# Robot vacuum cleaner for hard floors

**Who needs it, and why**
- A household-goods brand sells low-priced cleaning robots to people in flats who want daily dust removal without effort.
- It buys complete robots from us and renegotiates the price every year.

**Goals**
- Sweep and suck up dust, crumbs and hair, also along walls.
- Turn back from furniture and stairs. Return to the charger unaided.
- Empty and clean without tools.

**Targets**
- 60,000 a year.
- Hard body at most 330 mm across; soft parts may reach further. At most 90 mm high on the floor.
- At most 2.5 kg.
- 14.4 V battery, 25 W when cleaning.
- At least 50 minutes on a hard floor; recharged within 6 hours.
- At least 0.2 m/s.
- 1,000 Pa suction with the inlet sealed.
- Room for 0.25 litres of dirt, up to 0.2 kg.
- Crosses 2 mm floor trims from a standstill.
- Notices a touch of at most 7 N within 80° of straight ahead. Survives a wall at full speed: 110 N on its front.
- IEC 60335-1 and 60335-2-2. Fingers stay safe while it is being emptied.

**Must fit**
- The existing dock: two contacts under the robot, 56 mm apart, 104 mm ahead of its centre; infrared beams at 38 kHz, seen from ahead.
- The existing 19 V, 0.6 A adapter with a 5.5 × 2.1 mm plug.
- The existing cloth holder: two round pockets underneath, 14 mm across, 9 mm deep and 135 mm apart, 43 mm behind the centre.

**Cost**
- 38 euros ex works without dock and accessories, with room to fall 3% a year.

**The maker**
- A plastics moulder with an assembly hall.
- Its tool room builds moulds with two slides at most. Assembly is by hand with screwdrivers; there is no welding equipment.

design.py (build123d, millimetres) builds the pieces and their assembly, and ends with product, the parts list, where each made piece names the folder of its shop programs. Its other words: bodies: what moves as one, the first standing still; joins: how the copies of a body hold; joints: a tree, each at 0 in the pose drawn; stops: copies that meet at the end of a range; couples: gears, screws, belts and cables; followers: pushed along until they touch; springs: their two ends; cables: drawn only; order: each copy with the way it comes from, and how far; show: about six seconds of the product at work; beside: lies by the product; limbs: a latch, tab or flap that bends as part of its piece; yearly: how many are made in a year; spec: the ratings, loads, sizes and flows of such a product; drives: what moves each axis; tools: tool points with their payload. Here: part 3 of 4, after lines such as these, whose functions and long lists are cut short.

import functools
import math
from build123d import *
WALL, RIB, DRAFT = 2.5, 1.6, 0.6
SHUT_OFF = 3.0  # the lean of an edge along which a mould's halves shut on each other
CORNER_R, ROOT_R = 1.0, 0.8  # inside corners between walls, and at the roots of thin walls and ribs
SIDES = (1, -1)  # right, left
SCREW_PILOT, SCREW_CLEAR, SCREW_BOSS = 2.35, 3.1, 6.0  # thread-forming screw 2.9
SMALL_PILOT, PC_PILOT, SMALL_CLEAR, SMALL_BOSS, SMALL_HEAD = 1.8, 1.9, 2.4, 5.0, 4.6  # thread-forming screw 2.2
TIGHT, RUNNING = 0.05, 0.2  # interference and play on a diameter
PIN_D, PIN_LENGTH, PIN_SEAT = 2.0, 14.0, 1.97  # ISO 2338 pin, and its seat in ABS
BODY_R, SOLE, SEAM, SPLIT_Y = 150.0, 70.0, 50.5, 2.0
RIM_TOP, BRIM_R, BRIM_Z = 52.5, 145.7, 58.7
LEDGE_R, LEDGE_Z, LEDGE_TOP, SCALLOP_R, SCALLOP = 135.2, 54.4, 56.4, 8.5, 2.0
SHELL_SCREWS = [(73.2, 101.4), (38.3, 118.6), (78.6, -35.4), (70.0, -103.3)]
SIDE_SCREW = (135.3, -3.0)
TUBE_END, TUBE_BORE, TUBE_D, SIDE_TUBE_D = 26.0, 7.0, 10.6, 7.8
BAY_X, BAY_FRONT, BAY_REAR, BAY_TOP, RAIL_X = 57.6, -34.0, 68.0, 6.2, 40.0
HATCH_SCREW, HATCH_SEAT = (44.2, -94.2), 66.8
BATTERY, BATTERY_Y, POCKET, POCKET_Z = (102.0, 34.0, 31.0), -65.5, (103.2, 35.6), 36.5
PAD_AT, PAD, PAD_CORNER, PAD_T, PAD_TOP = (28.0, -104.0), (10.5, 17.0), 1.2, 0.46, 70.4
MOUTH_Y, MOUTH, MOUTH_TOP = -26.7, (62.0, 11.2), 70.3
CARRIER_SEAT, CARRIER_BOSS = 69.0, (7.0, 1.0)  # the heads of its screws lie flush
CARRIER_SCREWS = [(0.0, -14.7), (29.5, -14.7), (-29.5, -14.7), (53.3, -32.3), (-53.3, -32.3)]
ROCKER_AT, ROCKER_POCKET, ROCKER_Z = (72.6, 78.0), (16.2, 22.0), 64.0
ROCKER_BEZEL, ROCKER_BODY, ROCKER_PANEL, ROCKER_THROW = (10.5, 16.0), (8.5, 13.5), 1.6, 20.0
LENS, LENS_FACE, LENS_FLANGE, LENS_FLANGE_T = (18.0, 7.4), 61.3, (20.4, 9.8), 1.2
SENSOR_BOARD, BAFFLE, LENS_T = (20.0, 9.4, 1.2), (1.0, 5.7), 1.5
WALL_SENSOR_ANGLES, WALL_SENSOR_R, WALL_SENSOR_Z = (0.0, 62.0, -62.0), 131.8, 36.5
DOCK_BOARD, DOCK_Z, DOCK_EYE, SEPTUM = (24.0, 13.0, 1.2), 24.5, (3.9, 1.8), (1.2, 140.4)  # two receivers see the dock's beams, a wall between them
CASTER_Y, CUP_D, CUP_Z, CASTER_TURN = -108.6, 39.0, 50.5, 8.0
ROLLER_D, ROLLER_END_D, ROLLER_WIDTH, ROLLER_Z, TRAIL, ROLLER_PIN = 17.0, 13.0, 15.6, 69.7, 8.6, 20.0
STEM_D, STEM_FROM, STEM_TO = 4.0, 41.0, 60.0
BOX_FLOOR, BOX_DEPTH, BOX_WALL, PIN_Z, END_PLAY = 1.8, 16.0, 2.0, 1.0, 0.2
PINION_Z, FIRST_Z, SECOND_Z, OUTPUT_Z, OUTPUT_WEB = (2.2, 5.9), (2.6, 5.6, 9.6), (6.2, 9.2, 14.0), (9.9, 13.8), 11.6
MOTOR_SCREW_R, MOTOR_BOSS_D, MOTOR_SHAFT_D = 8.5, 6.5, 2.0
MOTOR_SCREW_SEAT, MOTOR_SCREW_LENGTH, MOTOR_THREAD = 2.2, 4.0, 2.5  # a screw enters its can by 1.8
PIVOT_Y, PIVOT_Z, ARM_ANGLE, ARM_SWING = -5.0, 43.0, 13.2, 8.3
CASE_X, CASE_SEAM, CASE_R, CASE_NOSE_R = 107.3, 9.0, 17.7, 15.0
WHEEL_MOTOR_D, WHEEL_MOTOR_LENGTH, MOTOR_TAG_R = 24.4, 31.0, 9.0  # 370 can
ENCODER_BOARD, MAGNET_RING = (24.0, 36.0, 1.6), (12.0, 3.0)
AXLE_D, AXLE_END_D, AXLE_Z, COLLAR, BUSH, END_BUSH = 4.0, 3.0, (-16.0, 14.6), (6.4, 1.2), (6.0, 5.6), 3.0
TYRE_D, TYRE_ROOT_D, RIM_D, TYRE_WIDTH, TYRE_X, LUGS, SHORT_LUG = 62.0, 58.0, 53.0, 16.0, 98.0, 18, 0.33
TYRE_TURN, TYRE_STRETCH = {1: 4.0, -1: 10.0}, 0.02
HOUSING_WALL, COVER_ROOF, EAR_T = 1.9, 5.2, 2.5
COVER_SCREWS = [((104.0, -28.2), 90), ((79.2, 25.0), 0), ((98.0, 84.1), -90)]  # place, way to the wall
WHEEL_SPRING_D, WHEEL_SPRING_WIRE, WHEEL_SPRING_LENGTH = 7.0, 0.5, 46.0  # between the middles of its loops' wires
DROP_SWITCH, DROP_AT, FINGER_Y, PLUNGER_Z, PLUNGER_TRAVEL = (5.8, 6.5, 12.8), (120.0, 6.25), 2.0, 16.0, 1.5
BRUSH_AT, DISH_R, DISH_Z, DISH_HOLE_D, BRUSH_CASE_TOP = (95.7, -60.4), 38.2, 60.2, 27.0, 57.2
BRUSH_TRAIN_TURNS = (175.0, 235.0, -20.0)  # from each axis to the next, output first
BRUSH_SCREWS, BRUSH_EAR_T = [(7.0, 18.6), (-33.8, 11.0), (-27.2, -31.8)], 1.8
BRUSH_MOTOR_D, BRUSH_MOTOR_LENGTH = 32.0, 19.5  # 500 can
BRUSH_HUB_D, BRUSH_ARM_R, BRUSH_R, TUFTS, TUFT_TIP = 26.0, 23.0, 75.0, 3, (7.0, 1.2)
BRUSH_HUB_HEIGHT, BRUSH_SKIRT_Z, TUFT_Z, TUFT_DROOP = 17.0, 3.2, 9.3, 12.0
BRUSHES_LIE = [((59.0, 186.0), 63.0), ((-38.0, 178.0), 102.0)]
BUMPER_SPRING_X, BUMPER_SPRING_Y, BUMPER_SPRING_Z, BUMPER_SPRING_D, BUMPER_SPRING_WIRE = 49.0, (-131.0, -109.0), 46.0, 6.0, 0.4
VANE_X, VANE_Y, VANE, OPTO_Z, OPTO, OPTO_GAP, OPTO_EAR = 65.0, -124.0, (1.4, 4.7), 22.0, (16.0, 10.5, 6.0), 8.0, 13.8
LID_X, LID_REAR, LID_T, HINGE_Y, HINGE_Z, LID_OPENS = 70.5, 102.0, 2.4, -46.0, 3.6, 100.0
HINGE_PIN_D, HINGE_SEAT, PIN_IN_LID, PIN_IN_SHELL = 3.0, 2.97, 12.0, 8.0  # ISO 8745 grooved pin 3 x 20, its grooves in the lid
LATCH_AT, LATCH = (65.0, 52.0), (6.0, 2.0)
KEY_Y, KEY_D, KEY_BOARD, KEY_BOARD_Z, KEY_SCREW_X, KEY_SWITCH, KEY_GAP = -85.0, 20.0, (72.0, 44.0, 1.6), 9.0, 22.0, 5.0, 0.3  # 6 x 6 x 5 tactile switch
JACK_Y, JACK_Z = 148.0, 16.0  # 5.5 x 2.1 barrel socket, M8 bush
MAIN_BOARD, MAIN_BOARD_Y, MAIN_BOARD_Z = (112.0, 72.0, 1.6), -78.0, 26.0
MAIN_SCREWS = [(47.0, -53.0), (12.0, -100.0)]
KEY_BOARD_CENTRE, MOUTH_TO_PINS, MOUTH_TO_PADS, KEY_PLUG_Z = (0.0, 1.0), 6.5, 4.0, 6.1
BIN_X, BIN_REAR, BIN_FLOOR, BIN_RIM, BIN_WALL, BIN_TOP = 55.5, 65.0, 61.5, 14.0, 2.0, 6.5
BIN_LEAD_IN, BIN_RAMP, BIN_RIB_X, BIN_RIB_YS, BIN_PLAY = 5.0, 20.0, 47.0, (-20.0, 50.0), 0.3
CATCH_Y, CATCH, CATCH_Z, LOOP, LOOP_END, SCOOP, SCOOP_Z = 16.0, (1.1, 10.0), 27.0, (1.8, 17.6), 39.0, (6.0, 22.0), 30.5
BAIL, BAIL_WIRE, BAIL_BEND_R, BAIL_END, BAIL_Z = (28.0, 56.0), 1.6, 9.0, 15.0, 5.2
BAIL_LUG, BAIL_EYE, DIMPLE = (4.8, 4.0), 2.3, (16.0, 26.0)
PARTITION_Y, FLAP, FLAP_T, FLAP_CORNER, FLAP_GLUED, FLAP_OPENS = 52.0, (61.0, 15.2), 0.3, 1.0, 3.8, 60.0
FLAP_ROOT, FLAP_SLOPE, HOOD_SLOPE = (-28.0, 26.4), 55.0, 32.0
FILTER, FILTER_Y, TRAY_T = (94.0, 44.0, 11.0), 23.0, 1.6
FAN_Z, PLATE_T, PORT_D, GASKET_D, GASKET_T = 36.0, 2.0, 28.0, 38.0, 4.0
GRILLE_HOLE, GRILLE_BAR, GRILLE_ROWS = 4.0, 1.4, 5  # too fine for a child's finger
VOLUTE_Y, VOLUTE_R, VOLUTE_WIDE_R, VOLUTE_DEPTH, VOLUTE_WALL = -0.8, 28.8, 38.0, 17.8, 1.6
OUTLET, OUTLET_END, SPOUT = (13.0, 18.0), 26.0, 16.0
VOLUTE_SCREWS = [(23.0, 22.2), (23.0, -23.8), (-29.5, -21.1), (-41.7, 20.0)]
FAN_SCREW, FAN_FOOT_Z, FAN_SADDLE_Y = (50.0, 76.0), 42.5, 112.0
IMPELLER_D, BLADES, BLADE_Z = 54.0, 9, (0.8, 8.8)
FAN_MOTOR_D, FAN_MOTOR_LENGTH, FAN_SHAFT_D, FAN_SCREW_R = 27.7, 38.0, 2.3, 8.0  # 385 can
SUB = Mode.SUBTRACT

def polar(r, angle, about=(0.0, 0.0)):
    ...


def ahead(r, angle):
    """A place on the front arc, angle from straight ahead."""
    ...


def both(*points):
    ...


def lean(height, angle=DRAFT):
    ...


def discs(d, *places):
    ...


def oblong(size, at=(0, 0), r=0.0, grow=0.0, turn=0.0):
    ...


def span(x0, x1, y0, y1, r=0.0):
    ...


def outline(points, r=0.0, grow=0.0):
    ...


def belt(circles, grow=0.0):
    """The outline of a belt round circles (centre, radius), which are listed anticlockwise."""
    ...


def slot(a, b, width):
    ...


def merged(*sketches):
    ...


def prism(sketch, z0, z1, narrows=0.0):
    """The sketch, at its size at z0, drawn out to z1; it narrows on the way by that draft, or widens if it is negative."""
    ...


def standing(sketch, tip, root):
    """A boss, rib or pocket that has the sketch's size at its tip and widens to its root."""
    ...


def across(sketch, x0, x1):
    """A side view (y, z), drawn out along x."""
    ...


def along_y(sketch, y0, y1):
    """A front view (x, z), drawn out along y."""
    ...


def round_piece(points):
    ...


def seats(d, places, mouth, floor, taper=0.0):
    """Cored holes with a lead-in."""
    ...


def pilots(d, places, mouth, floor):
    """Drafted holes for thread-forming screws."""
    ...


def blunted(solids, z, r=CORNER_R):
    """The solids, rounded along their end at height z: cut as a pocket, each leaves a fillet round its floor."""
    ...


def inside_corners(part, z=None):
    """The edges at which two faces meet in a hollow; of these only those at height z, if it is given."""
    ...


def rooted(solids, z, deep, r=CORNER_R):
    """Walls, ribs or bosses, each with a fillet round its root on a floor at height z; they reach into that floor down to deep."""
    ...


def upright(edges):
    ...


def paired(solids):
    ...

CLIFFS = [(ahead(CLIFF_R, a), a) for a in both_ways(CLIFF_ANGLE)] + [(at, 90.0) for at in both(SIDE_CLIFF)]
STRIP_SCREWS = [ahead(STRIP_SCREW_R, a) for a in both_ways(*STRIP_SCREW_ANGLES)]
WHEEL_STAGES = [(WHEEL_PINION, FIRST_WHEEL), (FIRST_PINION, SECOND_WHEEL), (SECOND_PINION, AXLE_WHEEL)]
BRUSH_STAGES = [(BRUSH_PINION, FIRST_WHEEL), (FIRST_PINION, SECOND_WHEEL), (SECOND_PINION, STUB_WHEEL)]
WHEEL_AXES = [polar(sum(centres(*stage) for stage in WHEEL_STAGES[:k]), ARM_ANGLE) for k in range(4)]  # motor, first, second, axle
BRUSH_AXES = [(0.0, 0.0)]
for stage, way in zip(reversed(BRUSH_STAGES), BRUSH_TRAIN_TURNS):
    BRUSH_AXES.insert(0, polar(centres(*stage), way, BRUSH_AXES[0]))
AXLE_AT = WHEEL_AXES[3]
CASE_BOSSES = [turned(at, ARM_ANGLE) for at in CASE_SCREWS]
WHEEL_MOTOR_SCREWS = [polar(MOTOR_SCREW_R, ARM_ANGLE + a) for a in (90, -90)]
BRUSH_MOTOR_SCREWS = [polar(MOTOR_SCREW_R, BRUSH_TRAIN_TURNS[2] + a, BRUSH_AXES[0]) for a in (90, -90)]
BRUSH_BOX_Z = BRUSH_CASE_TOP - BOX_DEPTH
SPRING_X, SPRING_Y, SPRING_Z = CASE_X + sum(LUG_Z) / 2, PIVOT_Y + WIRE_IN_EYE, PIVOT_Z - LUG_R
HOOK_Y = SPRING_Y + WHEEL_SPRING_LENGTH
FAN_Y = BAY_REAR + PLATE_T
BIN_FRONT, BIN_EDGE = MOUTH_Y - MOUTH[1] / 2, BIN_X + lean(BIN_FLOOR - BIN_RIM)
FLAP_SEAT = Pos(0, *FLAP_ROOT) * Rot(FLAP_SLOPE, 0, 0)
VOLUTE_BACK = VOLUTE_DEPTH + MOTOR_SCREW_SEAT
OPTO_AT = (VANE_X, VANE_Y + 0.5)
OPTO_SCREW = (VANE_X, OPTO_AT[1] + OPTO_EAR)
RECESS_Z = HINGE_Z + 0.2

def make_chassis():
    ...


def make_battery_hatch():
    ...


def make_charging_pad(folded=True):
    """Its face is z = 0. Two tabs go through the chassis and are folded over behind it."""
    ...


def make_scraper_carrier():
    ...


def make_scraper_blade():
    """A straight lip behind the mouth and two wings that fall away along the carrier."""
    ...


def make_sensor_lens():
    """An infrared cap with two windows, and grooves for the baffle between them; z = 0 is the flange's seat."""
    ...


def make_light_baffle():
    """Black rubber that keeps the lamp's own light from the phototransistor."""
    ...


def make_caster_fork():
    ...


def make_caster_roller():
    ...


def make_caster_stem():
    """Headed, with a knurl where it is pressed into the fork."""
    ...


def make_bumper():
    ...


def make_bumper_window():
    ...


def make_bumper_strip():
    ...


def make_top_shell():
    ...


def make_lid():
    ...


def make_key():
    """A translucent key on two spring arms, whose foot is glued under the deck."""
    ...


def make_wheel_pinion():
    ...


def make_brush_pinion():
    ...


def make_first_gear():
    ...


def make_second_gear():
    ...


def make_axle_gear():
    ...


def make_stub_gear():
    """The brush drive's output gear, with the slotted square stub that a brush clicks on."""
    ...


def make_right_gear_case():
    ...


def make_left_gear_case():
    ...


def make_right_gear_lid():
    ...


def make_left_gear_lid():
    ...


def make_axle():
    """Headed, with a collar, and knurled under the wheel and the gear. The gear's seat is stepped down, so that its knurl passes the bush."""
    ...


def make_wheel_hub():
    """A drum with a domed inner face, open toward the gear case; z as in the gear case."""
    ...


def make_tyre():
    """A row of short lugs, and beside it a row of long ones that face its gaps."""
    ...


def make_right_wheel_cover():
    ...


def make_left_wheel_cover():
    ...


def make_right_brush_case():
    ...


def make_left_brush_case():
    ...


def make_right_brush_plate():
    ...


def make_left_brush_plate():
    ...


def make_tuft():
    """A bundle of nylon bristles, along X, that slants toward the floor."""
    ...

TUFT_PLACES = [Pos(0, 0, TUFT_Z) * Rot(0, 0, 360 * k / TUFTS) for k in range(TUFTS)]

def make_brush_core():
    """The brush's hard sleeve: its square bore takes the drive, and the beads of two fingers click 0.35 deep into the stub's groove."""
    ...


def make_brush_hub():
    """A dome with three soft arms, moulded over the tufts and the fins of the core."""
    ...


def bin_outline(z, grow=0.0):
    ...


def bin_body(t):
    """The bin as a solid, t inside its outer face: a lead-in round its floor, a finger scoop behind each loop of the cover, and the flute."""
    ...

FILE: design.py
def make_bin():
    floor, (root_y, root_z) = BIN_FLOOR - BIN_WALL, FLAP_ROOT
    top = root_z - 2 * FLAP_GLUED
    with BuildPart() as p:
        add(bin_body(0))
        add(bin_body(BIN_WALL), mode=SUB)
        # The duct that climbs from the mouth to the flap's slanted seat, and the wall of the clean-air channel
        duct = standing(span(-MOUTH[0] / 2, MOUTH[0] / 2, BIN_FRONT + 1.2, MOUTH_Y + MOUTH[1] / 2 - 0.3), top, floor)[0]
        partition = standing(span(-BIN_X + 1.2, BIN_X - 1.2, PARTITION_Y - 0.6, PARTITION_Y + 0.6), BIN_RIM, floor)[0]
        add([wall & bin_body(BIN_WALL / 2).solid() for wall in (duct - FLAP_SEAT * prism(oblong((2 * BAY_X, 60)), 0, -30)[0], partition)])
        fillet(upright(inside_corners(p.part)), CORNER_R)
        for z in (floor, SCOOP_Z, SCOOP_Z - BIN_WALL):
            fillet(inside_corners(p.part, z), ROOT_R)
        # Two ledges for the cover's loops
        add(paired(prism(oblong((2 * CATCH[0], CATCH[1]), (BIN_EDGE, CATCH_Y)), BIN_RIM, CATCH_Z, DRAFT)))
        # The mouth, the hood that turns the air to the rear, and the fan's port
        add(prism(oblong(MOUTH, (0, MOUTH_Y), 2), BIN_FLOOR, MOUTH_TOP, DRAFT) + standing(oblong(MOUTH, (0, MOUTH_Y), 2), BIN_FLOOR, BIN_FLOOR - BIN_LEAD_IN))
        hood = outline([(root_y, top - 1), FLAP_ROOT, polar(10, 90 + HOOD_SLOPE, FLAP_ROOT), (BIN_FRONT - 1, top - 1)])
        add(prism(oblong(MOUTH, (0, MOUTH_Y), 1.2, -1.3), MOUTH_TOP, top, DRAFT)[0] - across(hood, -BAY_X, BAY_X)[0], mode=SUB)
        add(along_y(discs(PORT_D, (0, FAN_Z)), BIN_REAR - 3, BIN_REAR + 2), mode=SUB)
    return p.part


FLAP_CENTRE = (0, FLAP[1] / 2 - FLAP_GLUED)


def make_flap():
    """Glued to the hood, it lies on its seat all round, and lifts toward the open bin."""
    with BuildPart() as p:
        add(FLAP_SEAT * prism(oblong(FLAP, FLAP_CENTRE, FLAP_CORNER), -FLAP_T, 0)[0])
    return p.part


def make_filter_tray():
    top, floor = BIN_RIM - TRAY_T, BIN_RIM - TRAY_T + FILTER[2]
    with BuildPart() as p:
        add(prism(bin_outline(BIN_RIM), BIN_RIM, top, DRAFT))
        # Lips lap the walls of both rooms and of the cover, so that the air must take the filter
        rooms = bin_outline(BIN_RIM, -BIN_WALL - 1.3) - oblong((2 * BAY_X, 3.8), (0, PARTITION_Y))
        lips = bin_outline(BIN_RIM, -BIN_WALL - RUNNING / 2) - oblong((2 * BAY_X, 1.2 + RUNNING), (0, PARTITION_Y))
        lips = merged(*(f.fillet_2d(CORNER_R, f.vertices().filter_by_position(Axis.Y, PARTITION_Y - 1, PARTITION_Y + 1)) for f in lips.faces()))
        add(prism(lips - rooms, BIN_RIM, BIN_RIM + 2.5, DRAFT))
        add(prism(bin_outline(BIN_RIM, -BIN_WALL - RUNNING / 2) - bin_outline(BIN_RIM, -BIN_WALL - 1.3), top, top - 2, DRAFT))
        add(rooted(standing(oblong(FILTER, (0, FILTER_Y), 2.6, TRAY_T), floor + TRAY_T, top + 0.5), BIN_RIM, top + 0.5, ROOT_R))
        add(standing(oblong(FILTER, (0, FILTER_Y), 1), floor, top), mode=SUB)
        with BuildSketch(Plane.XY.offset(floor)):
            with Locations((0, FILTER_Y)):
                with GridLocations(15, 14, 6, 3):
                    Rectangle(13, 12)
        extrude(amount=TRAY_T, taper=2, mode=SUB)
        add(paired(prism(span(2, BIN_X - 8, PARTITION_Y + 2.3, BIN_REAR - 3.8, 1), top, BIN_RIM, 2)), mode=SUB)
    return p.part


def loop_windows(grow=0.0):
    """The eyes of the cover's two loops; the mould reaches through them to the bars."""
    bar, rim = CATCH_Z + RUNNING, BIN_RIM - TRAY_T
    eye = lambda more: oblong((3, CATCH[1] + 0.4), (BIN_EDGE + 1.75, CATCH_Y), grow=grow + more)
    return paired([prism(eye(lean(bar - rim, SHUT_OFF)), rim, bar + grow, SHUT_OFF)[0].fuse(*standing(eye(lean(bar - rim, SHUT_OFF)), rim, BIN_TOP - 1))])


BAIL_LUG_Y = BAIL[1] / 2 - BAIL_BEND_R - 0.5  # their outer faces, from the middle


def make_bin_cover():
    rim, dimple = BIN_RIM - TRAY_T, (BAIL[0], CATCH_Y)
    lug = merged(discs(BAIL_LUG[0], (0, BAIL_Z)), span(-BAIL_LUG[0] / 2, BAIL_LUG[0] / 2, BAIL_Z, BIN_TOP)) & span(-9, 9, 0, BIN_TOP)
    with BuildPart() as p:
        add(prism(bin_outline(BIN_RIM), rim, BIN_TOP, DRAFT))
        add(prism(bin_outline(BIN_RIM, -BIN_WALL), rim, BIN_TOP + RIB, DRAFT), mode=SUB)
        add(paired(standing(oblong((RIB, FILTER[1] + 2), (25, FILTER_Y), 0.5), rim, BIN_TOP + 1)))
        fillet(inside_corners(p.part, BIN_TOP + RIB), ROOT_R)
        # Two lugs carry the bail, and a dimple lets a fingertip under it
        for s in SIDES:
            add(along_y(lug - discs(BAIL_EYE, (0, BAIL_Z)), CATCH_Y + s * BAIL_LUG_Y, CATCH_Y + s * (BAIL_LUG_Y - BAIL_LUG[1])))
        add(rooted(prism(oblong(DIMPLE, dimple, 5 + RIB, RIB), BIN_TOP, rim - 0.2, 3), BIN_TOP + RIB, BIN_TOP, ROOT_R))
        add(blunted(prism(oblong(DIMPLE, dimple, 5), BIN_TOP, rim - 0.2 - RIB, 3), rim - 0.2 - RIB, ROOT_R), mode=SUB)
        # Two loops spring over the bin's ledges by 0.7, and shut the filter tray in; a fingertip in the scoop lifts each by its tab
        inner, outer, ends = BIN_EDGE + 0.1, BIN_EDGE + 0.1 + LOOP[0], (CATCH_Y - LOOP[1] / 2, CATCH_Y + LOOP[1] / 2)
        add(paired(prism(span(BIN_EDGE - 1, outer, *ends), rim, BIN_TOP, DRAFT) + prism(span(inner, outer, *ends), rim, LOOP_END, DRAFT)))
        add(loop_windows() + paired(along_y(outline([(inner, LOOP_END - 1.5), (inner + 1.05, LOOP_END), (inner, LOOP_END)]), *ends)), mode=SUB)
    return p.part


def make_bail():
    """The bin's folding handle, lying flat; its ends are sprung into the cover's lugs."""
    reach, half = BAIL[0], BAIL[1] / 2
    with BuildPart() as p:
        with BuildLine():
            FilletPolyline((0, BAIL_END - half), (0, -half), (reach, -half), (reach, half), (0, half), (0, half - BAIL_END), radius=BAIL_BEND_R)
        with BuildSketch(Plane.XZ.offset(half - BAIL_END)):
            Circle(BAIL_WIRE / 2)
        sweep()
    return p.part


def make_gasket():
    with BuildPart() as p:
        add(prism(discs(GASKET_D) - discs(PORT_D), 0, GASKET_T))
    return p.part


def volute_outline(grow):
    """A spiral of two arcs, from the tongue round the impeller and out to the outlet's channel."""
    r, wide, side, end = VOLUTE_R + grow, VOLUTE_WIDE_R + grow, OUTLET[0] - VOLUTE_WIDE_R + grow, OUTLET_END + grow
    tongue, low, knee = (side, VOLUTE_Y + math.sqrt(r**2 - side**2)), (0, VOLUTE_Y - r), (-wide, VOLUTE_Y - r + wide)
    with BuildSketch(mode=Mode.PRIVATE) as s:
        with BuildLine():
            ThreePointArc(tongue, (r, VOLUTE_Y), low)
            TangentArc(low, knee, tangent=(-1, 0))
            Polyline(knee, (-wide, end), (side, end), tongue)
        make_face()
        fillet(s.vertices().sort_by_distance((*tongue, 0))[0], 0.6)
        fillet([s.vertices().sort_by_distance((x, end, 0))[0] for x in (-wide, side)], CORNER_R + 0.3 + grow)
    return s.sketch


def make_fan_plate():
    """The bay's rear wall, with the fan's inlet grille, two ramped ribs for the bin, and two slotted feet."""
    foot_y = FAN_Z - FAN_FOOT_Z
    with BuildPart() as p:
        add(prism(span(0.3 - BAY_X, BAY_X - 0.3, FAN_Z - SOLE + WALL + 0.3, FAN_Z - BAY_TOP - 0.1, 2), -PLATE_T, 0))
        with BuildSketch():
            with GridLocations(GRILLE_HOLE + GRILLE_BAR, GRILLE_HOLE + GRILLE_BAR, GRILLE_ROWS, GRILLE_ROWS):
                Rectangle(GRILLE_HOLE, GRILLE_HOLE)
            Circle(PORT_D / 2, mode=Mode.INTERSECT)
        extrude(amount=-PLATE_T, mode=SUB)
        face = lambda z: (FAN_Z - z, BIN_REAR + lean(BIN_FLOOR - z) + BIN_PLAY - FAN_Y)
        rib = outline([(FAN_Z - BAY_TOP - 0.5, -PLATE_T), (FAN_Z - BIN_FLOOR + BIN_LEAD_IN - 0.3, -PLATE_T), face(BIN_FLOOR - BIN_LEAD_IN), face(BIN_RIM)])
        add(paired(across(rib, BIN_RIB_X - 0.7, BIN_RIB_X + 0.7)))
        add(prism(discs(SMALL_CLEAR, *VOLUTE_SCREWS), -PLATE_T, 0), mode=SUB)
        reach = FAN_SCREW[1] - FAN_Y
        add(paired(prism(span(FAN_SCREW[0] - 5, FAN_SCREW[0] + 5, foot_y - lean(reach - 3), foot_y + EAR_T + lean(reach - 3)), 0, reach + 4, DRAFT)))
        add(paired(along_y(belt([((FAN_SCREW[0], reach), SCREW_CLEAR / 2), ((FAN_SCREW[0], reach + 9), SCREW_CLEAR / 2 + 0.2)]), foot_y - 1, foot_y + 4)), mode=SUB)
    return p.part


def make_volute():
    back, outlet = VOLUTE_BACK, (OUTLET[0] / 2 - VOLUTE_WIDE_R, OUTLET_END - OUTLET[1] / 2)
    with BuildPart() as p:
        add(prism(volute_outline(VOLUTE_WALL), 0, back, DRAFT) + prism(discs(SMALL_BOSS + 0.6, *VOLUTE_SCREWS), 0, 10, DRAFT))
        add(prism(oblong(OUTLET, outlet, 2.5, 1.3), back, back + SPOUT, DRAFT))
        add(blunted(prism(volute_outline(0), 0, VOLUTE_DEPTH, DRAFT), VOLUTE_DEPTH, ROOT_R), mode=SUB)
        add(prism(oblong(OUTLET, outlet, 1, -0.3), VOLUTE_DEPTH - ROOT_R, back + SPOUT, DRAFT), mode=SUB)
        add(prism(discs(10.1) + discs(2.7, *both((FAN_SCREW_R, 0))), VOLUTE_DEPTH, back), mode=SUB)
        add(pilots(SMALL_PILOT, VOLUTE_SCREWS, 0, 8.6), mode=SUB)
    return p.part


def make_impeller():
    r, (z0, z1) = IMPELLER_D / 2, BLADE_Z
    with BuildPart() as p:
        with BuildSketch(mode=Mode.PRIVATE) as blade:
            with BuildLine():
                ThreePointArc(polar(12, 0), polar(19.5, 29), polar(r - 0.55, 45))
            trace(line_width=1.1)
        add([Rot(0, 0, 360 * k / BLADES) * s for s in standing(blade.sketch, z0, z1) for k in range(BLADES)])
        add(prism(discs(IMPELLER_D), z1, z1 + 1.5))
        add(standing(discs(6), 4, z1) + prism(discs(6), z1, VOLUTE_DEPTH - 1.5, DRAFT))
        add(seats(FAN_SHAFT_D - TIGHT, [(0, 0)], VOLUTE_DEPTH - 1.5, 4), mode=SUB)
    return p.part


# ---------------------------------------------------------------- boards and springs


def board(size, holes=(), at=(0, 0)):
    with BuildPart() as p:
        add(prism(oblong(size, at, 1.5), 0, size[2]))
        for d, places in holes:
            add(prism(discs(d, *places), 0, size[2]), mode=SUB)
    return p.part


MAIN_HOLES = [(x, y - MAIN_BOARD_Y) for x, y in both(*MAIN_SCREWS)]
KEY_HOLES = both((KEY_SCREW_X, 0))
MOTOR_TAGS, ENCODER_CENTRE = both((MOTOR_TAG_R, 0)), (0, (ENCODER_BOARD[1] - ENCODER_BOARD[0]) / 2)


def make_main_board():
    return board(MAIN_BOARD, [(3.2, MAIN_HOLES)])


def make_key_board():
    return board(KEY_BOARD, [(SMALL_CLEAR, KEY_HOLES)], KEY_BOARD_CENTRE)


def make_encoder_board():
    return board(ENCODER_BOARD, [(MOTOR_BOSS_D + 0.3, [(0, 0)]), (1.8, MOTOR_TAGS)], ENCODER_CENTRE)


def make_sensor_board():
    return board(SENSOR_BOARD)


def make_dock_board():
    return board(DOCK_BOARD)

def tube(outer, inner, length):
    with BuildPart() as p:
        add(prism(discs(outer) - discs(inner), 0, length))
    return p.part


def make_wheel_spring():
    return tube(WHEEL_SPRING_D, WHEEL_SPRING_D - 2 * WHEEL_SPRING_WIRE, WHEEL_SPRING_LENGTH)


def make_bumper_spring():
    return tube(BUMPER_SPRING_D, BUMPER_SPRING_D - 2 * BUMPER_SPRING_WIRE, BUMPER_SPRING_Y[1] - BUMPER_SPRING_Y[0])


# ---------------------------------------------------------------- bought parts


@functools.cache
def make_screw(d, length, head, height, point):
    with BuildPart() as p:
        add(round_piece([(0, -length), (d / 2 - point / 2, -length), (d / 2, point - length), (d / 2, 0), (head / 2, 0), (head / 2, 0.5 * height), (0.32 * head, height), (0, height)]))
        add(prism(merged(oblong((0.5 * head, 0.12 * head)), oblong((0.12 * head, 0.5 * head))), height, 0.45 * height), mode=SUB)
    return p.part


def make_tapping_screw(d, length):
    return make_screw(d, length, round(1.9 * d, 1), round(0.83 * d, 1), 0.8 * d)


@functools.cache
def make_pin(length, d=PIN_D):
    r = d / 2
    with BuildPart() as p:
        add(round_piece([(0, 0), (r - 0.2, 0), (r, 0.2), (r, length - 0.2), (r - 0.2, length), (0, length)]))
    return p.part


def make_motor(d, length, boss, shaft, screw_d, screws, tags):
    """A can motor, its face at z = 0, with two holes tapped through its end wall, and two tags."""
    with BuildPart() as p:
        add(round_piece([(0, -length - 1.5), (MOTOR_BOSS_D / 2, -length - 1.5), (MOTOR_BOSS_D / 2, -length), (d / 2, -length), (d / 2, -0.8), (d / 2 - 0.8, 0), (boss / 2, 0), (boss / 2, 1.7), (0, 1.7)]))
        add(prism(merged(*(oblong((0.5, 1.6), at) for at in tags)), -length, -length - 3))
        add(prism(discs(shaft + 0.06), -length - 2, 2) + prism(discs(screw_d, *screws), 0, -MOTOR_THREAD) + prism(discs(d - 7), 2.5 - length, -MOTOR_THREAD), mode=SUB)
    return p.part


def make_rotor(can_d, length, d, z0, z1):
    with BuildPart() as p:
        add(prism(discs(can_d - 8), 3 - length, -5))
        add(round_piece([(0, z0), (d / 2, z0), (d / 2, z1 - 0.3), (d / 2 - 0.3, z1), (0, z1)]))
    return p.part


def make_battery():
    """Twelve 2/3A cells in two rows, shrink-wrapped."""
    with BuildPart() as p:
        add(prism(oblong(BATTERY, r=BATTERY[1] / 4), 0, BATTERY[2]))
        fillet(p.edges().filter_by(Axis.Z, reverse=True), 1)
    return p.part


def make_filter():
    pleats = 22
    pitch = (FILTER[0] - 3) / pleats
    with BuildPart() as p:
        add(prism(oblong(FILTER, r=1) - oblong(FILTER, grow=-1.5), 0, FILTER[2]))
        folds = [(1.5 - FILTER[0] / 2 + k * pitch / 2, 1 + k % 2 * (FILTER[2] - 3)) for k in range(2 * pleats + 1)]
        add(along_y(outline(folds + [(x, z + 1.2) for x, z in reversed(folds)]), 1.5 - FILTER[1] / 2, FILTER[1] / 2 - 1.5))
    return p.part


def make_rocker_case():
    with BuildPart() as p:
        add(prism(oblong(ROCKER_BEZEL, r=0.8), 0, 1.5) + prism(oblong(ROCKER_BODY), 0, -10))
        add(prism(merged(*(oblong((3, 0.6), (0, s * 3.5)) for s in SIDES)), -10, -15))
        barb = outline([(ROCKER_BODY[1] / 2, -1.65), (ROCKER_BODY[1] / 2 + 0.5, -1.65), (ROCKER_BODY[1] / 2, -5)])
        add([Rot(0, 0, a) * s for s in across(barb, -2, 2) for a in (0, 180)])
        add(prism(oblong(ROCKER_BODY, grow=-0.6), 1.5, -4), mode=SUB)
    return p.part


def make_rocker():
    """About its pivot, half way between on and off."""
    half = ROCKER_BODY[1] / 2 - 0.9
    with BuildPart() as p:
        add(across(discs(2 * half) & outline([(-half - 1, -1), (half + 1, -1), (half + 1, 3.3), (0, 2.2), (-half - 1, 3.3)]), 0.65 - ROCKER_BODY[0] / 2, ROCKER_BODY[0] / 2 - 0.65))
    return p.part


DROP_Z = COVER_ROOF + HOUSING_WALL + 1.5
PLUNGER_Y = FINGER_Y - lean(DROP_AT[0] - 1 - CASE_X - CASE_SEAM)


def make_drop_switch():
    with BuildPart() as p:
        add(prism(oblong(DROP_SWITCH, r=0.3), 0, DROP_SWITCH[2]))
        add(prism(span(-1.05, 1.05, -4, 0.6), PLUNGER_Z - DROP_Z - 0.65, PLUNGER_Z - DROP_Z + 0.65), mode=SUB)
    return p.part


def make_drop_plunger():
    with BuildPart() as p:
        add(across(slot((0.6, 0), (3.4, 0), 1.2), -1, 1))
    return p.part


def make_bump_switch():
    """A slotted optical switch with one ear; y = 0 at the tips of its fork."""
    ear = (0, OPTO_EAR)
    with BuildPart() as p:
        add(prism(span(-OPTO[0] / 2, OPTO[0] / 2, 0, OPTO[1]) - span(-OPTO_GAP / 2, OPTO_GAP / 2, -1, 6), 0, OPTO[2]))
        add(prism(slot((0, OPTO[1] - 1), ear, 6) - discs(SMALL_CLEAR, ear), 0, 2))
    return p.part


def make_jack():
    with BuildPart() as p:
        add(round_piece([(0, -13), (3.25, -13), (3.25, -8), (4, -8), (4, 0), (5, 0), (5, 2), (2.85, 2), (2.85, -7), (1, -7), (1, 1), (0, 1)]))
    return p.part


def make_jack_nut():
    with BuildPart() as p:
        with BuildSketch():
            RegularPolygon(6.5, 6, major_radius=False)
            Circle(4, mode=SUB)
        extrude(amount=4)
    return p.part


def make_magnet():
    with BuildPart() as p:
        add(prism(discs(LATCH[0]), 0, LATCH[1]))
    return p.part


# ---------------------------------------------------------------- where the copies lie

HANDS = {1: "right", -1: "left"}
FLIPPED = Rot(0, 180, 0)
ALONG_Y = Rot(-90, 0, 0)
FAN = Pos(0, FAN_Y, FAN_Z) * ALONG_Y
CASTER = Pos(0, CASTER_Y) * Rot(0, 0, CASTER_TURN)
ROLLER = CASTER * Pos(0, TRAIL, ROLLER_Z) * Rot(0, 90, 0)
STUB_TURN = {1: 75.0, -1: 100.0}
CLIFF_PLACES = [Pos(*at, LEDGE_Z) * Rot(0, 0, turn % 180) for at, turn in CLIFFS]
WALL_PLACES = [Pos(*ahead(WALL_SENSOR_R, a), WALL_SENSOR_Z) * Rot(0, 0, a) * Rot(90 + DRAFT, 0, 0) for a in WALL_SENSOR_ANGLES]
DOCK_PLACE = WALL_PLACES[0] * Pos(0, DOCK_Z - WALL_SENSOR_Z, -DOCK_BOARD[2])
LYING = [Pos(*at, TUFT_Z + lean(BRUSH_R, TUFT_DROOP) + TUFT_TIP[1]) * Rot(0, 0, turn) * Rot(180, 0, 0) for at, turn in BRUSHES_LIE]
ROCKER_PIVOT = (*ROCKER_AT, ROCKER_Z + 0.8)


def wheel_place(side, at=(0, 0), z=0.0, turn=0.0):
    """A place in a wheel module; the left one is the mirror image of the right."""
    return Location(Plane((side * CASE_X, PIVOT_Y, PIVOT_Z), x_dir=(0, 1, 0), z_dir=(side, 0, 0))) * Pos(at[0], side * at[1], z) * Rot(0, 0, side * turn)


def brush_place(side, at=(0, 0), z=0.0, turn=0.0):
    return Pos(side * (BRUSH_AT[0] + at[0]), BRUSH_AT[1] + at[1], BRUSH_BOX_Z + z) * Rot(0, 0, turn)


def meshed(axes, stages, last):
    """How each gear of a train is turned, from the motor on, when its output is turned by last."""
    turns = [last]
    for a, b, (small, large) in reversed(list(zip(axes, axes[1:], stages))):
        way = math.degrees(math.atan2(a[1] - b[1], a[0] - b[0]))
        turns.insert(0, way + 180 + 180 / small[1] - (turns[0] - way) * large[1] / small[1])
    return turns


def wheel_gear(side, k):
    return wheel_place(side, WHEEL_AXES[k], 0, meshed(WHEEL_AXES, WHEEL_STAGES, 0)[k])


def brush_gear(side, k):
    return brush_place(side, BRUSH_AXES[k], 0, meshed([(side * x, y) for x, y in BRUSH_AXES], BRUSH_STAGES, STUB_TURN[side])[k])


def encoder_place(side):
    return wheel_place(side, z=-WHEEL_MOTOR_LENGTH, turn=ARM_ANGLE) * Rot(0, 0, 90 + side * 90) * FLIPPED


def screws_at(places, z, from_top=False):
    return [Pos(x, y, z) * (FLIPPED if from_top else Rot(0, 0, 0)) for x, y in places]


if __name__ == "__main__":
    long_screw = make_tapping_screw(2.9, 9.5)
    long_small_screw, small_screw = make_tapping_screw(2.2, 9.5), make_tapping_screw(2.2, 6.5)
    motor_screw, fan_motor_screw = make_screw(3, MOTOR_SCREW_LENGTH, 5.6, 2.4, 0.5), make_screw(2.5, MOTOR_SCREW_LENGTH, 5.0, 2.1, 0.45)
    wheel_motor = make_motor(WHEEL_MOTOR_D, WHEEL_MOTOR_LENGTH, MOTOR_BOSS_D, MOTOR_SHAFT_D, 3, [(0, s * MOTOR_SCREW_R) for s in SIDES], [polar(s * MOTOR_TAG_R, 0) for s in SIDES])
    brush_motor = make_motor(BRUSH_MOTOR_D, BRUSH_MOTOR_LENGTH, MOTOR_BOSS_D, MOTOR_SHAFT_D, 3, [(0, s * MOTOR_SCREW_R) for s in SIDES], MOTOR_TAGS)
    fan_motor = make_motor(FAN_MOTOR_D, FAN_MOTOR_LENGTH, 10, FAN_SHAFT_D, 2.5, both((FAN_SCREW_R, 0)), MOTOR_TAGS)
    wheel_rotor = make_rotor(WHEEL_MOTOR_D, WHEEL_MOTOR_LENGTH, MOTOR_SHAFT_D, -WHEEL_MOTOR_LENGTH - 7, PINION_Z[1] + 0.1)
    brush_rotor = make_rotor(BRUSH_MOTOR_D, BRUSH_MOTOR_LENGTH, MOTOR_SHAFT_D, -BRUSH_MOTOR_LENGTH - 1, PINION_Z[1] + 0.1)
    fan_rotor = make_rotor(FAN_MOTOR_D, FAN_MOTOR_LENGTH, FAN_SHAFT_D, -FAN_MOTOR_LENGTH - 1, VOLUTE_BACK - 4)
    fan_motor_place = FAN * Pos(0, 0, VOLUTE_BACK) * FLIPPED
    lens, baffle, sensor_board, pad, magnet, tuft = make_sensor_lens(), make_light_baffle(), make_sensor_board(), make_charging_pad(), make_magnet(), make_tuft()
    wheel_pinion, brush_pinion, axle_gear, stub_gear = make_wheel_pinion(), make_brush_pinion(), make_axle_gear(), make_stub_gear()
    axle, hub, brush_hub, brush_core, encoder_board = make_axle(), make_wheel_hub(), make_brush_hub(), make_brush_core(), make_encoder_board()
    bush, end_bush = tube(BUSH[0], AXLE_D + 0.06, BUSH[1]), tube(BUSH[0], AXLE_END_D + 0.06, END_BUSH)
    ring, hinge_pin = tube(MAGNET_RING[0], MOTOR_SHAFT_D - 0.03, MAGNET_RING[1]), make_pin(PIN_IN_LID + PIN_IN_SHELL, HINGE_PIN_D)
    wheel_spring, bumper_spring = make_wheel_spring(), make_bumper_spring()
    drop_switch, drop_plunger, bump_switch = make_drop_switch(), make_drop_plunger(), make_bump_switch()
    here = Location((0, 0, 0))
    assembly = Compound(children=[
        here * make_chassis(),  # Chassis-1
        here * make_top_shell(),  # Top shell-1
        *[place * long_screw for place in screws_at(both(*SHELL_SCREWS), TUBE_END + WALL)],  # Shell screw
        *[place * long_small_screw for place in screws_at(both(SIDE_SCREW), TUBE_END + WALL)],  # Side screw
        here * make_battery_hatch(),  # Battery hatch-1
        *[place * long_screw for place in screws_at(both(HATCH_SCREW), HATCH_SEAT)],  # Hatch screw
        Pos(0, BATTERY_Y, POCKET_Z) * make_battery(),  # Battery-1
        *[Pos(*at, PAD_TOP) * pad for at in both(PAD_AT)],  # Charging pad
        here * make_scraper_carrier(),  # Scraper carrier-1
        here * make_scraper_blade(),  # Scraper blade-1
        *[place * small_screw for place in screws_at(CARRIER_SCREWS, CARRIER_SEAT)],  # Scraper screw
        Pos(*ROCKER_AT, ROCKER_Z) * make_rocker_case(),  # Power switch-1
        Pos(*ROCKER_PIVOT) * Rot(ROCKER_THROW / 2, 0, 0) * make_rocker(),  # Power switch rocker-1
        *[place * lens for place in CLIFF_PLACES + WALL_PLACES],  # Sensor lens
        *[place * Pos(0, 0, -LENS_FLANGE_T) * baffle for place in CLIFF_PLACES + WALL_PLACES],  # Light baffle
        *[place * Pos(0, 0, -LENS_FLANGE_T - SENSOR_BOARD[2]) * sensor_board for place in CLIFF_PLACES + WALL_PLACES],  # Sensor board
        DOCK_PLACE * make_dock_board(),  # Dock board-1
        CASTER * make_caster_fork(),  # Caster fork-1
        CASTER * Pos(0, 0, STEM_FROM) * make_caster_stem(),  # Caster stem-1
        ROLLER * make_caster_roller(),  # Caster roller-1
        ROLLER * Pos(0, 0, -ROLLER_PIN / 2) * make_pin(ROLLER_PIN),  # Roller pin-1
        wheel_place(1) * make_right_gear_case(),  # Right gear case-1
        wheel_place(-1) * make_left_gear_case(),  # Left gear case-1
        wheel_place(1) * make_right_gear_lid(),  # Right gear lid-1
        wheel_place(-1) * make_left_gear_lid(),  # Left gear lid-1
        *[wheel_place(s, at, CASE_SEAM + 3) * long_small_screw for s in SIDES for at in CASE_BOSSES],  # Gear case screw
        *[wheel_place(s, turn=ARM_ANGLE) * wheel_motor for s in SIDES],  # Wheel motor
        *[wheel_place(s) * wheel_rotor for s in SIDES],  # Wheel motor rotor
        *[wheel_place(s, at, MOTOR_SCREW_SEAT) * motor_screw for s in SIDES for at in WHEEL_MOTOR_SCREWS],  # Motor screw
        *[encoder_place(s) * encoder_board for s in SIDES],  # Encoder board
        *[wheel_place(s, z=-WHEEL_MOTOR_LENGTH - 7) * ring for s in SIDES],  # Encoder magnet
        *[wheel_gear(s, 0) * wheel_pinion for s in SIDES],  # Wheel pinion
        *[place(s, 1) * make_first_gear() for place in (wheel_gear, brush_gear) for s in SIDES],  # First gear
        *[place(s, 2) * make_second_gear() for place in (wheel_gear, brush_gear) for s in SIDES],  # Second gear
        *[wheel_gear(s, 3) * axle_gear for s in SIDES],  # Axle gear
        *[wheel_place(s, at, PIN_Z) * make_pin(PIN_LENGTH) for s in SIDES for at in WHEEL_AXES[1:3]],  # Gear pin
        *[wheel_place(s, AXLE_AT, -BUSH[1]) * bush for s in SIDES],  # Axle bush
        *[wheel_place(s, AXLE_AT, OUTPUT_WEB + END_PLAY) * end_bush for s in SIDES],  # End bush
        *[wheel_place(s, AXLE_AT) * axle for s in SIDES],  # Axle
        *[wheel_place(s, AXLE_AT) * hub for s in SIDES],  # Wheel hub
        *[Pos(s * TYRE_X, PIVOT_Y + AXLE_AT[0], PIVOT_Z + AXLE_AT[1]) * Rot(TYRE_TURN[s], 0, 0) * Rot(0, 90, 0) * make_tyre() for s in SIDES],  # Tyre
        here * make_right_wheel_cover(),  # Right wheel cover-1
        here * make_left_wheel_cover(),  # Left wheel cover-1
        *[place * long_screw for s in SIDES for place in screws_at([(s * x, y) for (x, y), _ in COVER_SCREWS], PIVOT_Z - EAR_T, True)],  # Cover screw
        *[Pos(s * SPRING_X, SPRING_Y, SPRING_Z) * ALONG_Y * wheel_spring for s in SIDES],  # Wheel spring
        *[Pos(*at, DROP_Z) * drop_switch for at in both(DROP_AT)],  # Drop switch
        *[Pos(s * DROP_AT[0], PLUNGER_Y, PLUNGER_Z) * drop_plunger for s in SIDES],  # Drop switch plunger
        brush_place(1) * make_right_brush_case(),  # Right brush case-1
        brush_place(-1) * make_left_brush_case(),  # Left brush case-1
        brush_place(1) * make_right_brush_plate(),  # Right brush plate-1
        brush_place(-1) * make_left_brush_plate(),  # Left brush plate-1
        *[brush_place(s, at) * FLIPPED * long_screw for s in SIDES for at in BRUSH_SCREWS],  # Brush drive screw
        *[brush_place(s, BRUSH_AXES[0], 0, s * BRUSH_TRAIN_TURNS[2]) * brush_motor for s in SIDES],  # Brush motor
        *[brush_place(s, BRUSH_AXES[0]) * brush_rotor for s in SIDES],  # Brush motor rotor
        *[brush_place(s, at, MOTOR_SCREW_SEAT) * motor_screw for s in SIDES for at in BRUSH_MOTOR_SCREWS],  # Motor screw
        *[brush_gear(s, 0) * brush_pinion for s in SIDES],  # Brush pinion
        *[brush_gear(s, 3) * stub_gear for s in SIDES],  # Stub gear
        *[brush_place(s, at, PIN_Z) * make_pin(PIN_LENGTH) for s in SIDES for at in BRUSH_AXES[1:]],  # Gear pin
        *[place * brush_hub for place in LYING],  # Brush hub
        *[place * brush_core for place in LYING],  # Brush core
        *[lies * place * tuft for lies in LYING for place in TUFT_PLACES],  # Brush tuft
        FAN * make_fan_plate(),  # Fan plate-1
        FAN * make_volute(),  # Volute-1
        FAN * make_impeller(),  # Impeller-1
        fan_motor_place * fan_motor,  # Fan motor-1
        fan_motor_place * fan_rotor,  # Fan motor rotor-1
        *[FAN * Pos(*at, VOLUTE_DEPTH) * FLIPPED * fan_motor_screw for at in both((FAN_SCREW_R, 0))],  # Fan motor screw
        *[FAN * Pos(*at, -PLATE_T) * FLIPPED * long_small_screw for at in VOLUTE_SCREWS],  # Volute screw
        *[place * long_screw for place in screws_at(both(FAN_SCREW), FAN_FOOT_Z - EAR_T, True)],  # Fan screw
        FAN * Pos(0, 0, -PLATE_T - GASKET_T) * make_gasket(),  # Gasket-1
        here * make_bin(),  # Bin-1
        here * make_flap(),  # Flap-1
        here * make_filter_tray(),  # Filter tray-1
        Pos(0, FILTER_Y, BIN_RIM - TRAY_T) * make_filter(),  # Filter-1
        here * make_bin_cover(),  # Bin cover-1
        Pos(0, CATCH_Y, BAIL_Z) * make_bail(),  # Bail-1
        Pos(0, MAIN_BOARD_Y, MAIN_BOARD_Z) * FLIPPED * make_main_board(),  # Main board-1
        *[place * long_screw for place in screws_at(both(*MAIN_SCREWS), MAIN_BOARD_Z - MAIN_BOARD[2], True)],  # Board screw
        here * make_lid(),  # Lid-1
        *[Pos(s * (LID_X - PIN_IN_LID), HINGE_Y, HINGE_Z) * Rot(0, s * 90, 0) * hinge_pin for s in SIDES],  # Hinge pin
        *[Pos(*at, z) * magnet for z in (RECESS_Z, HINGE_Z - LATCH[1]) for at in both(LATCH_AT)],  # Latch magnet
        here * make_key(),  # Key-1
        Pos(0, KEY_Y, KEY_BOARD_Z + KEY_BOARD[2]) * FLIPPED * make_key_board(),  # Key board-1
        *[place * small_screw for place in screws_at(both((KEY_SCREW_X, KEY_Y)), KEY_BOARD_Z + KEY_BOARD[2])],  # Key board screw
        *[Pos(*at, OPTO_Z) * bump_switch for at in both(OPTO_AT)],  # Bump switch
        *[place * small_screw for place in screws_at(both(OPTO_SCREW), OPTO_Z + 2)],  # Bump switch screw
        Pos(0, JACK_Y, JACK_Z) * ALONG_Y * make_jack(),  # Charging jack-1
        Pos(0, JACK_Y - WALL - lean(JACK_Z - 2) - 4, JACK_Z) * ALONG_Y * make_jack_nut(),  # Jack nut-1
        here * make_bumper(),  # Bumper-1
        here * make_bumper_window(),  # Bumper window-1
        here * make_bumper_strip(),  # Bumper strip-1
        *[place * small_screw for place in screws_at(STRIP_SCREWS, RIM_TOP)],  # Strip screw
        *[Pos(s * BUMPER_SPRING_X, BUMPER_SPRING_Y[0], BUMPER_SPRING_Z) * ALONG_Y * bumper_spring for s in SIDES],  # Bumper spring
    ])


# ---------------------------------------------------------------- the product

BLACK, GLOSS, SMOKED, WHITE, ORANGE, GREY = "#2b2d30 plastic", "#18191b plastic", "#45474a plastic", "#f1efe8 plastic", "#f0a012 plastic", "#3a3c3f rubber"
MADE = {
    "Chassis": ("ABS", BLACK), "Top shell": ("ABS", BLACK), "Lid": ("ABS", GLOSS), "Key": ("PC", "#d9dde0 plastic"),
    "Bumper": ("ABS", BLACK), "Bumper window": ("PC", SMOKED), "Bumper strip": ("ABS", BLACK), "Bumper spring": ("stainless steel 304", "stainless steel"),
    "Battery hatch": ("ABS", BLACK), "Charging pad": ("brass C260", "nickel"), "Scraper carrier": ("ABS", BLACK), "Scraper blade": ("TPE", "#2a2a2b rubber"),
    "Sensor lens": ("PC", SMOKED), "Light baffle": ("rubber", "#1c1c1c rubber"),
    "Caster fork": ("PA6", BLACK), "Caster roller": ("acetal (POM)", "#3a3c3f plastic"), "Caster stem": ("cold-heading steel C10C", "zinc steel"),
    **{f"{hand} {name}": ("ABS", finish) for hand in ("Right", "Left") for name, finish in
       (("gear case", GLOSS), ("gear lid", GLOSS), ("wheel cover", BLACK), ("brush case", BLACK), ("brush plate", BLACK))},
    "Wheel pinion": ("PA6", WHITE), "Brush pinion": ("PA6", WHITE), "First gear": ("acetal (POM)", WHITE), "Second gear": ("PA6", WHITE),
    "Axle gear": ("acetal (POM)", WHITE), "Stub gear": ("acetal (POM)", WHITE), "Axle": ("stainless steel 304", "stainless steel"),
    "Wheel hub": ("ABS", BLACK), "Tyre": ("TPE", GREY), "Wheel spring": ("spring steel", "blackened steel"), "Brush hub": ("TPE", "#2b2d30 rubber"), "Brush core": ("PA6", BLACK),
    "Fan plate": ("ABS", BLACK), "Volute": ("ABS", "#8d949c plastic"), "Impeller": ("PA6", WHITE), "Gasket": ("foam", "#1c1c1c foam"),
    "Bin": ("ABS", ORANGE), "Flap": ("rubber", "#1c1c1c rubber"), "Filter tray": ("ABS", WHITE), "Bin cover": ("ABS", ORANGE), "Bail": ("stainless spring steel 301", "stainless steel"),
    **{f"{name} board": ("FR4", "green") for name in ("Main", "Key", "Encoder", "Sensor", "Dock")},
}


def tapped(d, pitch, places):
    return [{"male": False, "d": d, "pitch": pitch, "from": [x, y, 0], "to": [x, y, -MOTOR_THREAD]} for x, y in places]


WHEEL_MOTOR, BRUSH_MOTOR, FAN_MOTOR = (f"DC motor {size}, knurled shaft" for size in ("RF-370 12 V 3 W 6000 rpm", "RF-500 12 V 1.5 W 6500 rpm", "RS-385 14.4 V 14 W 14000 rpm"))
DROP, POWER = "detector switch 30 V 0.1 A with leads, trips after 0.6 of 2.3 mm", "rocker switch KCD11 3 A"
CAN_THREADS = tapped(3, 0.5, [(0, s * MOTOR_SCREW_R) for s in SIDES])
BOUGHT = {
    **{f"{name} screw": {"bought": "TAPPING 2.9x9.5"} for name in ("Shell", "Hatch", "Cover", "Brush drive", "Fan", "Board")},
    **{f"{name} screw": {"bought": "TAPPING 2.2x9.5"} for name in ("Side", "Gear case", "Volute")},
    **{f"{name} screw": {"bought": "TAPPING 2.2x6.5"} for name in ("Scraper", "Key board", "Bump switch", "Strip")},
    "Motor screw": {"bought": "ISO7045 M3x4"}, "Fan motor screw": {"bought": "ISO7045 M2.5x4"},  # both with a nylon locking patch
    "Gear pin": {"bought": "ISO2338 2x14"}, "Roller pin": {"bought": "ISO2338 2x20"},
    "Hinge pin": {"bought": "half-length grooved pin ISO 8745 3 x 20", "material": "steel", "finish": "zinc steel", "grams": 1.1},
    "Latch magnet": {"bought": "MAGNET 6x2"}, "Charging jack": {"bought": "JACK 5.5x2.1"}, "Jack nut": {"bought": "ISO4035 M8x1"},
    "Wheel motor": {"bought": WHEEL_MOTOR, "material": "steel", "finish": "zinc steel", "grams": 36, "threads": CAN_THREADS},
    "Wheel motor rotor": {"bought": WHEEL_MOTOR, "material": "steel", "finish": "steel", "grams": 16},
    "Brush motor": {"bought": BRUSH_MOTOR, "material": "steel", "finish": "zinc steel", "grams": 32, "threads": CAN_THREADS},
    "Brush motor rotor": {"bought": BRUSH_MOTOR, "material": "steel", "finish": "steel", "grams": 14},
    "Fan motor": {"bought": FAN_MOTOR, "material": "steel", "finish": "zinc steel", "grams": 54, "threads": tapped(2.5, 0.45, both((FAN_SCREW_R, 0)))},
    "Fan motor rotor": {"bought": FAN_MOTOR, "material": "steel", "finish": "steel", "grams": 26},
    "Encoder magnet": {"bought": "plastic-bonded ferrite encoder disc 12 x 3, 8 poles, bore 2", "material": "ferrite", "finish": "dark grey", "grams": 1.3},
    "Axle bush": {"bought": "oil-filled sintered bronze bush 4 x 6", "material": "bronze", "finish": "bronze", "grams": 0.6},
    "End bush": {"bought": "oil-filled sintered bronze bush 3 x 6 x 3", "material": "bronze", "finish": "bronze", "grams": 0.4},
    "Battery": {"bought": "NiMH battery pack 14.4 V 1000 mAh with thermistor, lead and plug", "material": "steel", "finish": "#2f7d43 plastic", "grams": 270},
    "Power switch": {"bought": POWER, "material": "PA6", "finish": GLOSS, "grams": 1.8},
    "Power switch rocker": {"bought": POWER, "material": "PA6", "finish": GLOSS, "grams": 0.4},
    "Drop switch": {"bought": DROP, "material": "PBT", "finish": GLOSS, "grams": 0.8},
    "Drop switch plunger": {"bought": DROP, "material": "acetal", "finish": "red plastic", "grams": 0.02},
    "Bump switch": {"bought": "slotted optical sensor 3.3 V, gap 8, with resistors and leads", "material": "PC", "finish": GLOSS, "grams": 1.2},
    "Filter": {"bought": "pleated filter element 94 x 44 x 11", "material": "felt", "finish": "white", "grams": 7},
    "Brush tuft": {"bought": "nylon bristle tuft 60 long", "material": "PA6", "finish": "#e4e0d6 plastic", "grams": 0.4, "flexible": True},
}
PIECES = {name: {"folder": name.lower().replace(" ", "_"), "material": material, "finish": finish} for name, (material, finish) in MADE.items()} | BOUGHT
PIECES["Charging pad"]["set"] = True


def copies(name, first, count=1):
    return [f"{name}-{first + k}" for k in range(count)]


def put(names, way, travel):
    return {"put": [names] if isinstance(names, str) else names, "from": list(way), "travel": travel}


def hinge(name, on, at, axis, **more):
    return {"name": name, "type": "hinge", "on": on, "moves": name, "at": list(at), "axis": list(axis), **more}


def train(name, on, places, axis, gears, stages):
    """Hinges and meshes of a gear train, from its motor to its output."""
    names = [f"{name} rotor", f"{name} first gear", f"{name} second gear", name]
    joints.extend(hinge(n, on, place.position, axis) for n, place in zip(names, places))
    for k, (small, large) in reversed(list(enumerate(stages))):
        couples.append({"follows": names[k], "drive": names[k + 1], "ratio": -large[1] / small[1], "between": gears[k : k + 2]})


UP, DOWN, BACK, FORWARD = (0, 0, 1), (0, 0, -1), (0, 1, 0), (0, -1, 0)
bodies, joins, joints, couples, stops, springs, followers, drives, modules, fitting = {"frame": ["Chassis-1"]}, [], [], [], [], [], [], [], [], []

for n, (s, hand) in enumerate(HANDS.items(), 1):
    Hand, out, inward = hand.capitalize(), (s, 0, 0), (-s, 0, 0)
    # Wheel module
    case, lid, cover, arm, wheel = f"{Hand} gear case-1", f"{Hand} gear lid-1", f"{Hand} wheel cover-1", f"{hand} arm", f"{hand} wheel"
    motor, rotor, pins, gears = f"Wheel motor-{n}", f"Wheel motor rotor-{n}", copies("Gear pin", 2 * n - 1, 2), [f"{g}-{n}" for g in ("Wheel pinion", "First gear", "Second gear", "Axle gear")]
    case_screws, motor_screws = copies("Gear case screw", 3 * n - 2, 3), copies("Motor screw", 2 * n - 1, 2)
    bodies[arm] = [case, lid, motor, f"Encoder board-{n}", f"Axle bush-{n}", f"End bush-{n}", *pins, *case_screws, *motor_screws]
    bodies |= {f"{wheel} rotor": [rotor, gears[0], f"Encoder magnet-{n}"], f"{wheel} first gear": [gears[1]], f"{wheel} second gear": [gears[2]]}
    bodies |= {wheel: [f"Axle-{n}", gears[3], f"Wheel hub-{n}", f"Tyre-{n}"], f"{hand} drop switch": [f"Drop switch plunger-{n}"]}
    # Pins and bushes are shut in at both ends, the shafts are knurled, and the tyre is stretched on by 2%
    joins += [[a, b, "press"] for a, b in [(pins[0], case), (pins[1], case), (f"Axle bush-{n}", case), (f"End bush-{n}", lid), (gears[0], rotor), (f"Encoder magnet-{n}", rotor),
                                           (gears[3], f"Axle-{n}"), (f"Wheel hub-{n}", f"Axle-{n}"), (f"Tyre-{n}", f"Wheel hub-{n}")]]
    joins += [[f"Encoder board-{n}", motor, "solder"], [f"Drop switch-{n}", cover, "glue"]]
    joints.append(hinge(arm, "frame", (s * CASE_X, PIVOT_Y, PIVOT_Z), (1, 0, 0), range=[-ARM_SWING, 0]))
    train(wheel, arm, [wheel_place(s, at) for at in WHEEL_AXES], (1, 0, 0), gears, WHEEL_STAGES)
    joints.append({"name": f"{hand} drop switch", "type": "slide", "on": "frame", "moves": f"{hand} drop switch", "at": [s * DROP_AT[0], PLUNGER_Y, PLUNGER_Z], "axis": FORWARD, "range": [0, PLUNGER_TRAVEL]})
    followers.append({"joint": f"{hand} drop switch", "between": [f"Drop switch plunger-{n}", lid], "toward": 1})
    stops += [{"joint": arm, "at": 0, "between": [case, "Chassis-1"]}, {"joint": arm, "at": -ARM_SWING, "between": [lid, cover]}]
    springs.append({"copy": f"Wheel spring-{n}", "from": [arm, [s * SPRING_X, SPRING_Y, SPRING_Z]], "to": ["frame", [s * SPRING_X, HOOK_Y, SPRING_Z]]})
    # 2.5 mN m rated and 5.5 at the bridge's limit, through 75:1 at 65%; the tyre slips at 0.14 N m
    drives.append({"joint": wheel, "by": [motor, rotor], "rated": 0.12, "peak": 0.27, "speed": 480})
    modules.append({"group": arm, "steps": [
        {"put": [case]}, put(f"Axle bush-{n}", inward, 10), put(pins, out, 20), put([motor, rotor], inward, 35), put(motor_screws, out, 15), put(gears[0], out, 15),
        put(gears[1], out, 20), put(gears[2], out, 20), put(f"Axle-{n}", inward, 25), put(gears[3], out, 20),
        {"group": f"{hand} lid", "steps": [{"put": [lid]}, put(f"End bush-{n}", inward, 10)]}, put(f"@{hand} lid", out, 15), put(case_screws, out, 15),
        {"group": f"{hand} tyre", "steps": [{"put": [f"Wheel hub-{n}"]}, put(f"Tyre-{n}", out, 20)]}, put(f"@{hand} tyre", inward, 50),
        put(f"Encoder board-{n}", inward, 12), put(f"Encoder magnet-{n}", inward, 8)]})
    modules.append({"group": f"{hand} cover", "steps": [{"put": [cover]}, put([f"Drop switch-{n}", f"Drop switch plunger-{n}"], UP, 40)]})
    fitting += [put(f"@{arm}", DOWN, 90), put(f"@{hand} cover", DOWN, 60), put(copies("Cover screw", 3 * n - 2, 3), DOWN, 45), put(f"Wheel spring-{n}", DOWN, 20)]
    # Brush drive
    case, plate, brush = f"{Hand} brush case-1", f"{Hand} brush plate-1", f"{hand} brush"
    motor, rotor, pins = f"Brush motor-{n}", f"Brush motor rotor-{n}", copies("Gear pin", 3 * n + 2, 3)
    gears = [f"Brush pinion-{n}", f"First gear-{n + 2}", f"Second gear-{n + 2}", f"Stub gear-{n}"]
    bodies |= {f"{brush} rotor": [rotor, gears[0]], f"{brush} first gear": [gears[1]], f"{brush} second gear": [gears[2]], brush: [gears[3]]}
    joins += [[pin, plate, "press"] for pin in pins] + [[gears[0], rotor, "press"]] + [[insert, f"Brush hub-{n}", "overmould"] for insert in (*copies("Brush tuft", 3 * n - 2, 3), f"Brush core-{n}")]
    train(brush, "frame", [brush_place(s, at, OUTPUT_WEB) for at in BRUSH_AXES], UP, gears, BRUSH_STAGES)
    # 1.5 mN m rated and 7 at stall, through 45:1 at 65%
    drives.append({"joint": brush, "by": [motor, rotor], "rated": 0.04, "peak": 0.2, "speed": 870})
    modules.append({"group": brush, "steps": [
        {"put": [plate]}, put(pins, UP, 20), put([motor, rotor], DOWN, 15), put(copies("Motor screw", 2 * n + 3, 2), UP, 15),
        *(put(gear, UP, 20) for gear in gears), put(case, UP, 25)]})
    fitting += [put(f"@{brush}", DOWN, 70), put(copies("Brush drive screw", 3 * n - 2, 3), DOWN, 45)]

bodies |= {
    "fan": ["Fan motor rotor-1", "Impeller-1"], "caster": ["Caster fork-1", "Caster stem-1", "Roller pin-1"], "roller": ["Caster roller-1"],
    "bumper": ["Bumper-1", "Bumper window-1", "Bumper strip-1", *copies("Strip screw", 1, 6)], "rocker": ["Power switch rocker-1"],
    "lid": ["Lid-1", *copies("Hinge pin", 1, 2), *copies("Latch magnet", 3, 2)], "bin": ["Bin-1", "Flap-1", "Filter tray-1", "Filter-1", "Bin cover-1"], "bail": ["Bail-1"],
}

joins += [["Impeller-1", "Fan motor rotor-1", "press"], ["Caster stem-1", "Caster fork-1", "press"], ["Roller pin-1", "Caster fork-1", "snap"],
          ["Bumper window-1", "Bumper-1", "glue"], ["Power switch-1", "Chassis-1", "snap"], ["Gasket-1", "Fan plate-1", "glue"], ["Flap-1", "Bin-1", "glue"],
          ["Key-1", "Top shell-1", "glue"], ["Dock board-1", "Top shell-1", "glue"], ["Bin cover-1", "Bin-1", "snap"]]
joins += [[pad, "Chassis-1", "stake"] for pad in copies("Charging pad", 1, 2)] + [[pin, "Lid-1", "press"] for pin in copies("Hinge pin", 1, 2)]
joins += [[f"Latch magnet-{k}", "Top shell-1" if k < 3 else "Lid-1", "glue"] for k in range(1, 5)]
joins += [[f"Sensor lens-{k}", "Chassis-1" if k < 5 else "Top shell-1", "glue"] for k in range(1, 8)]
joins += [[f"Sensor board-{k}", f"Sensor lens-{k}", "glue"] for k in range(1, 8)]
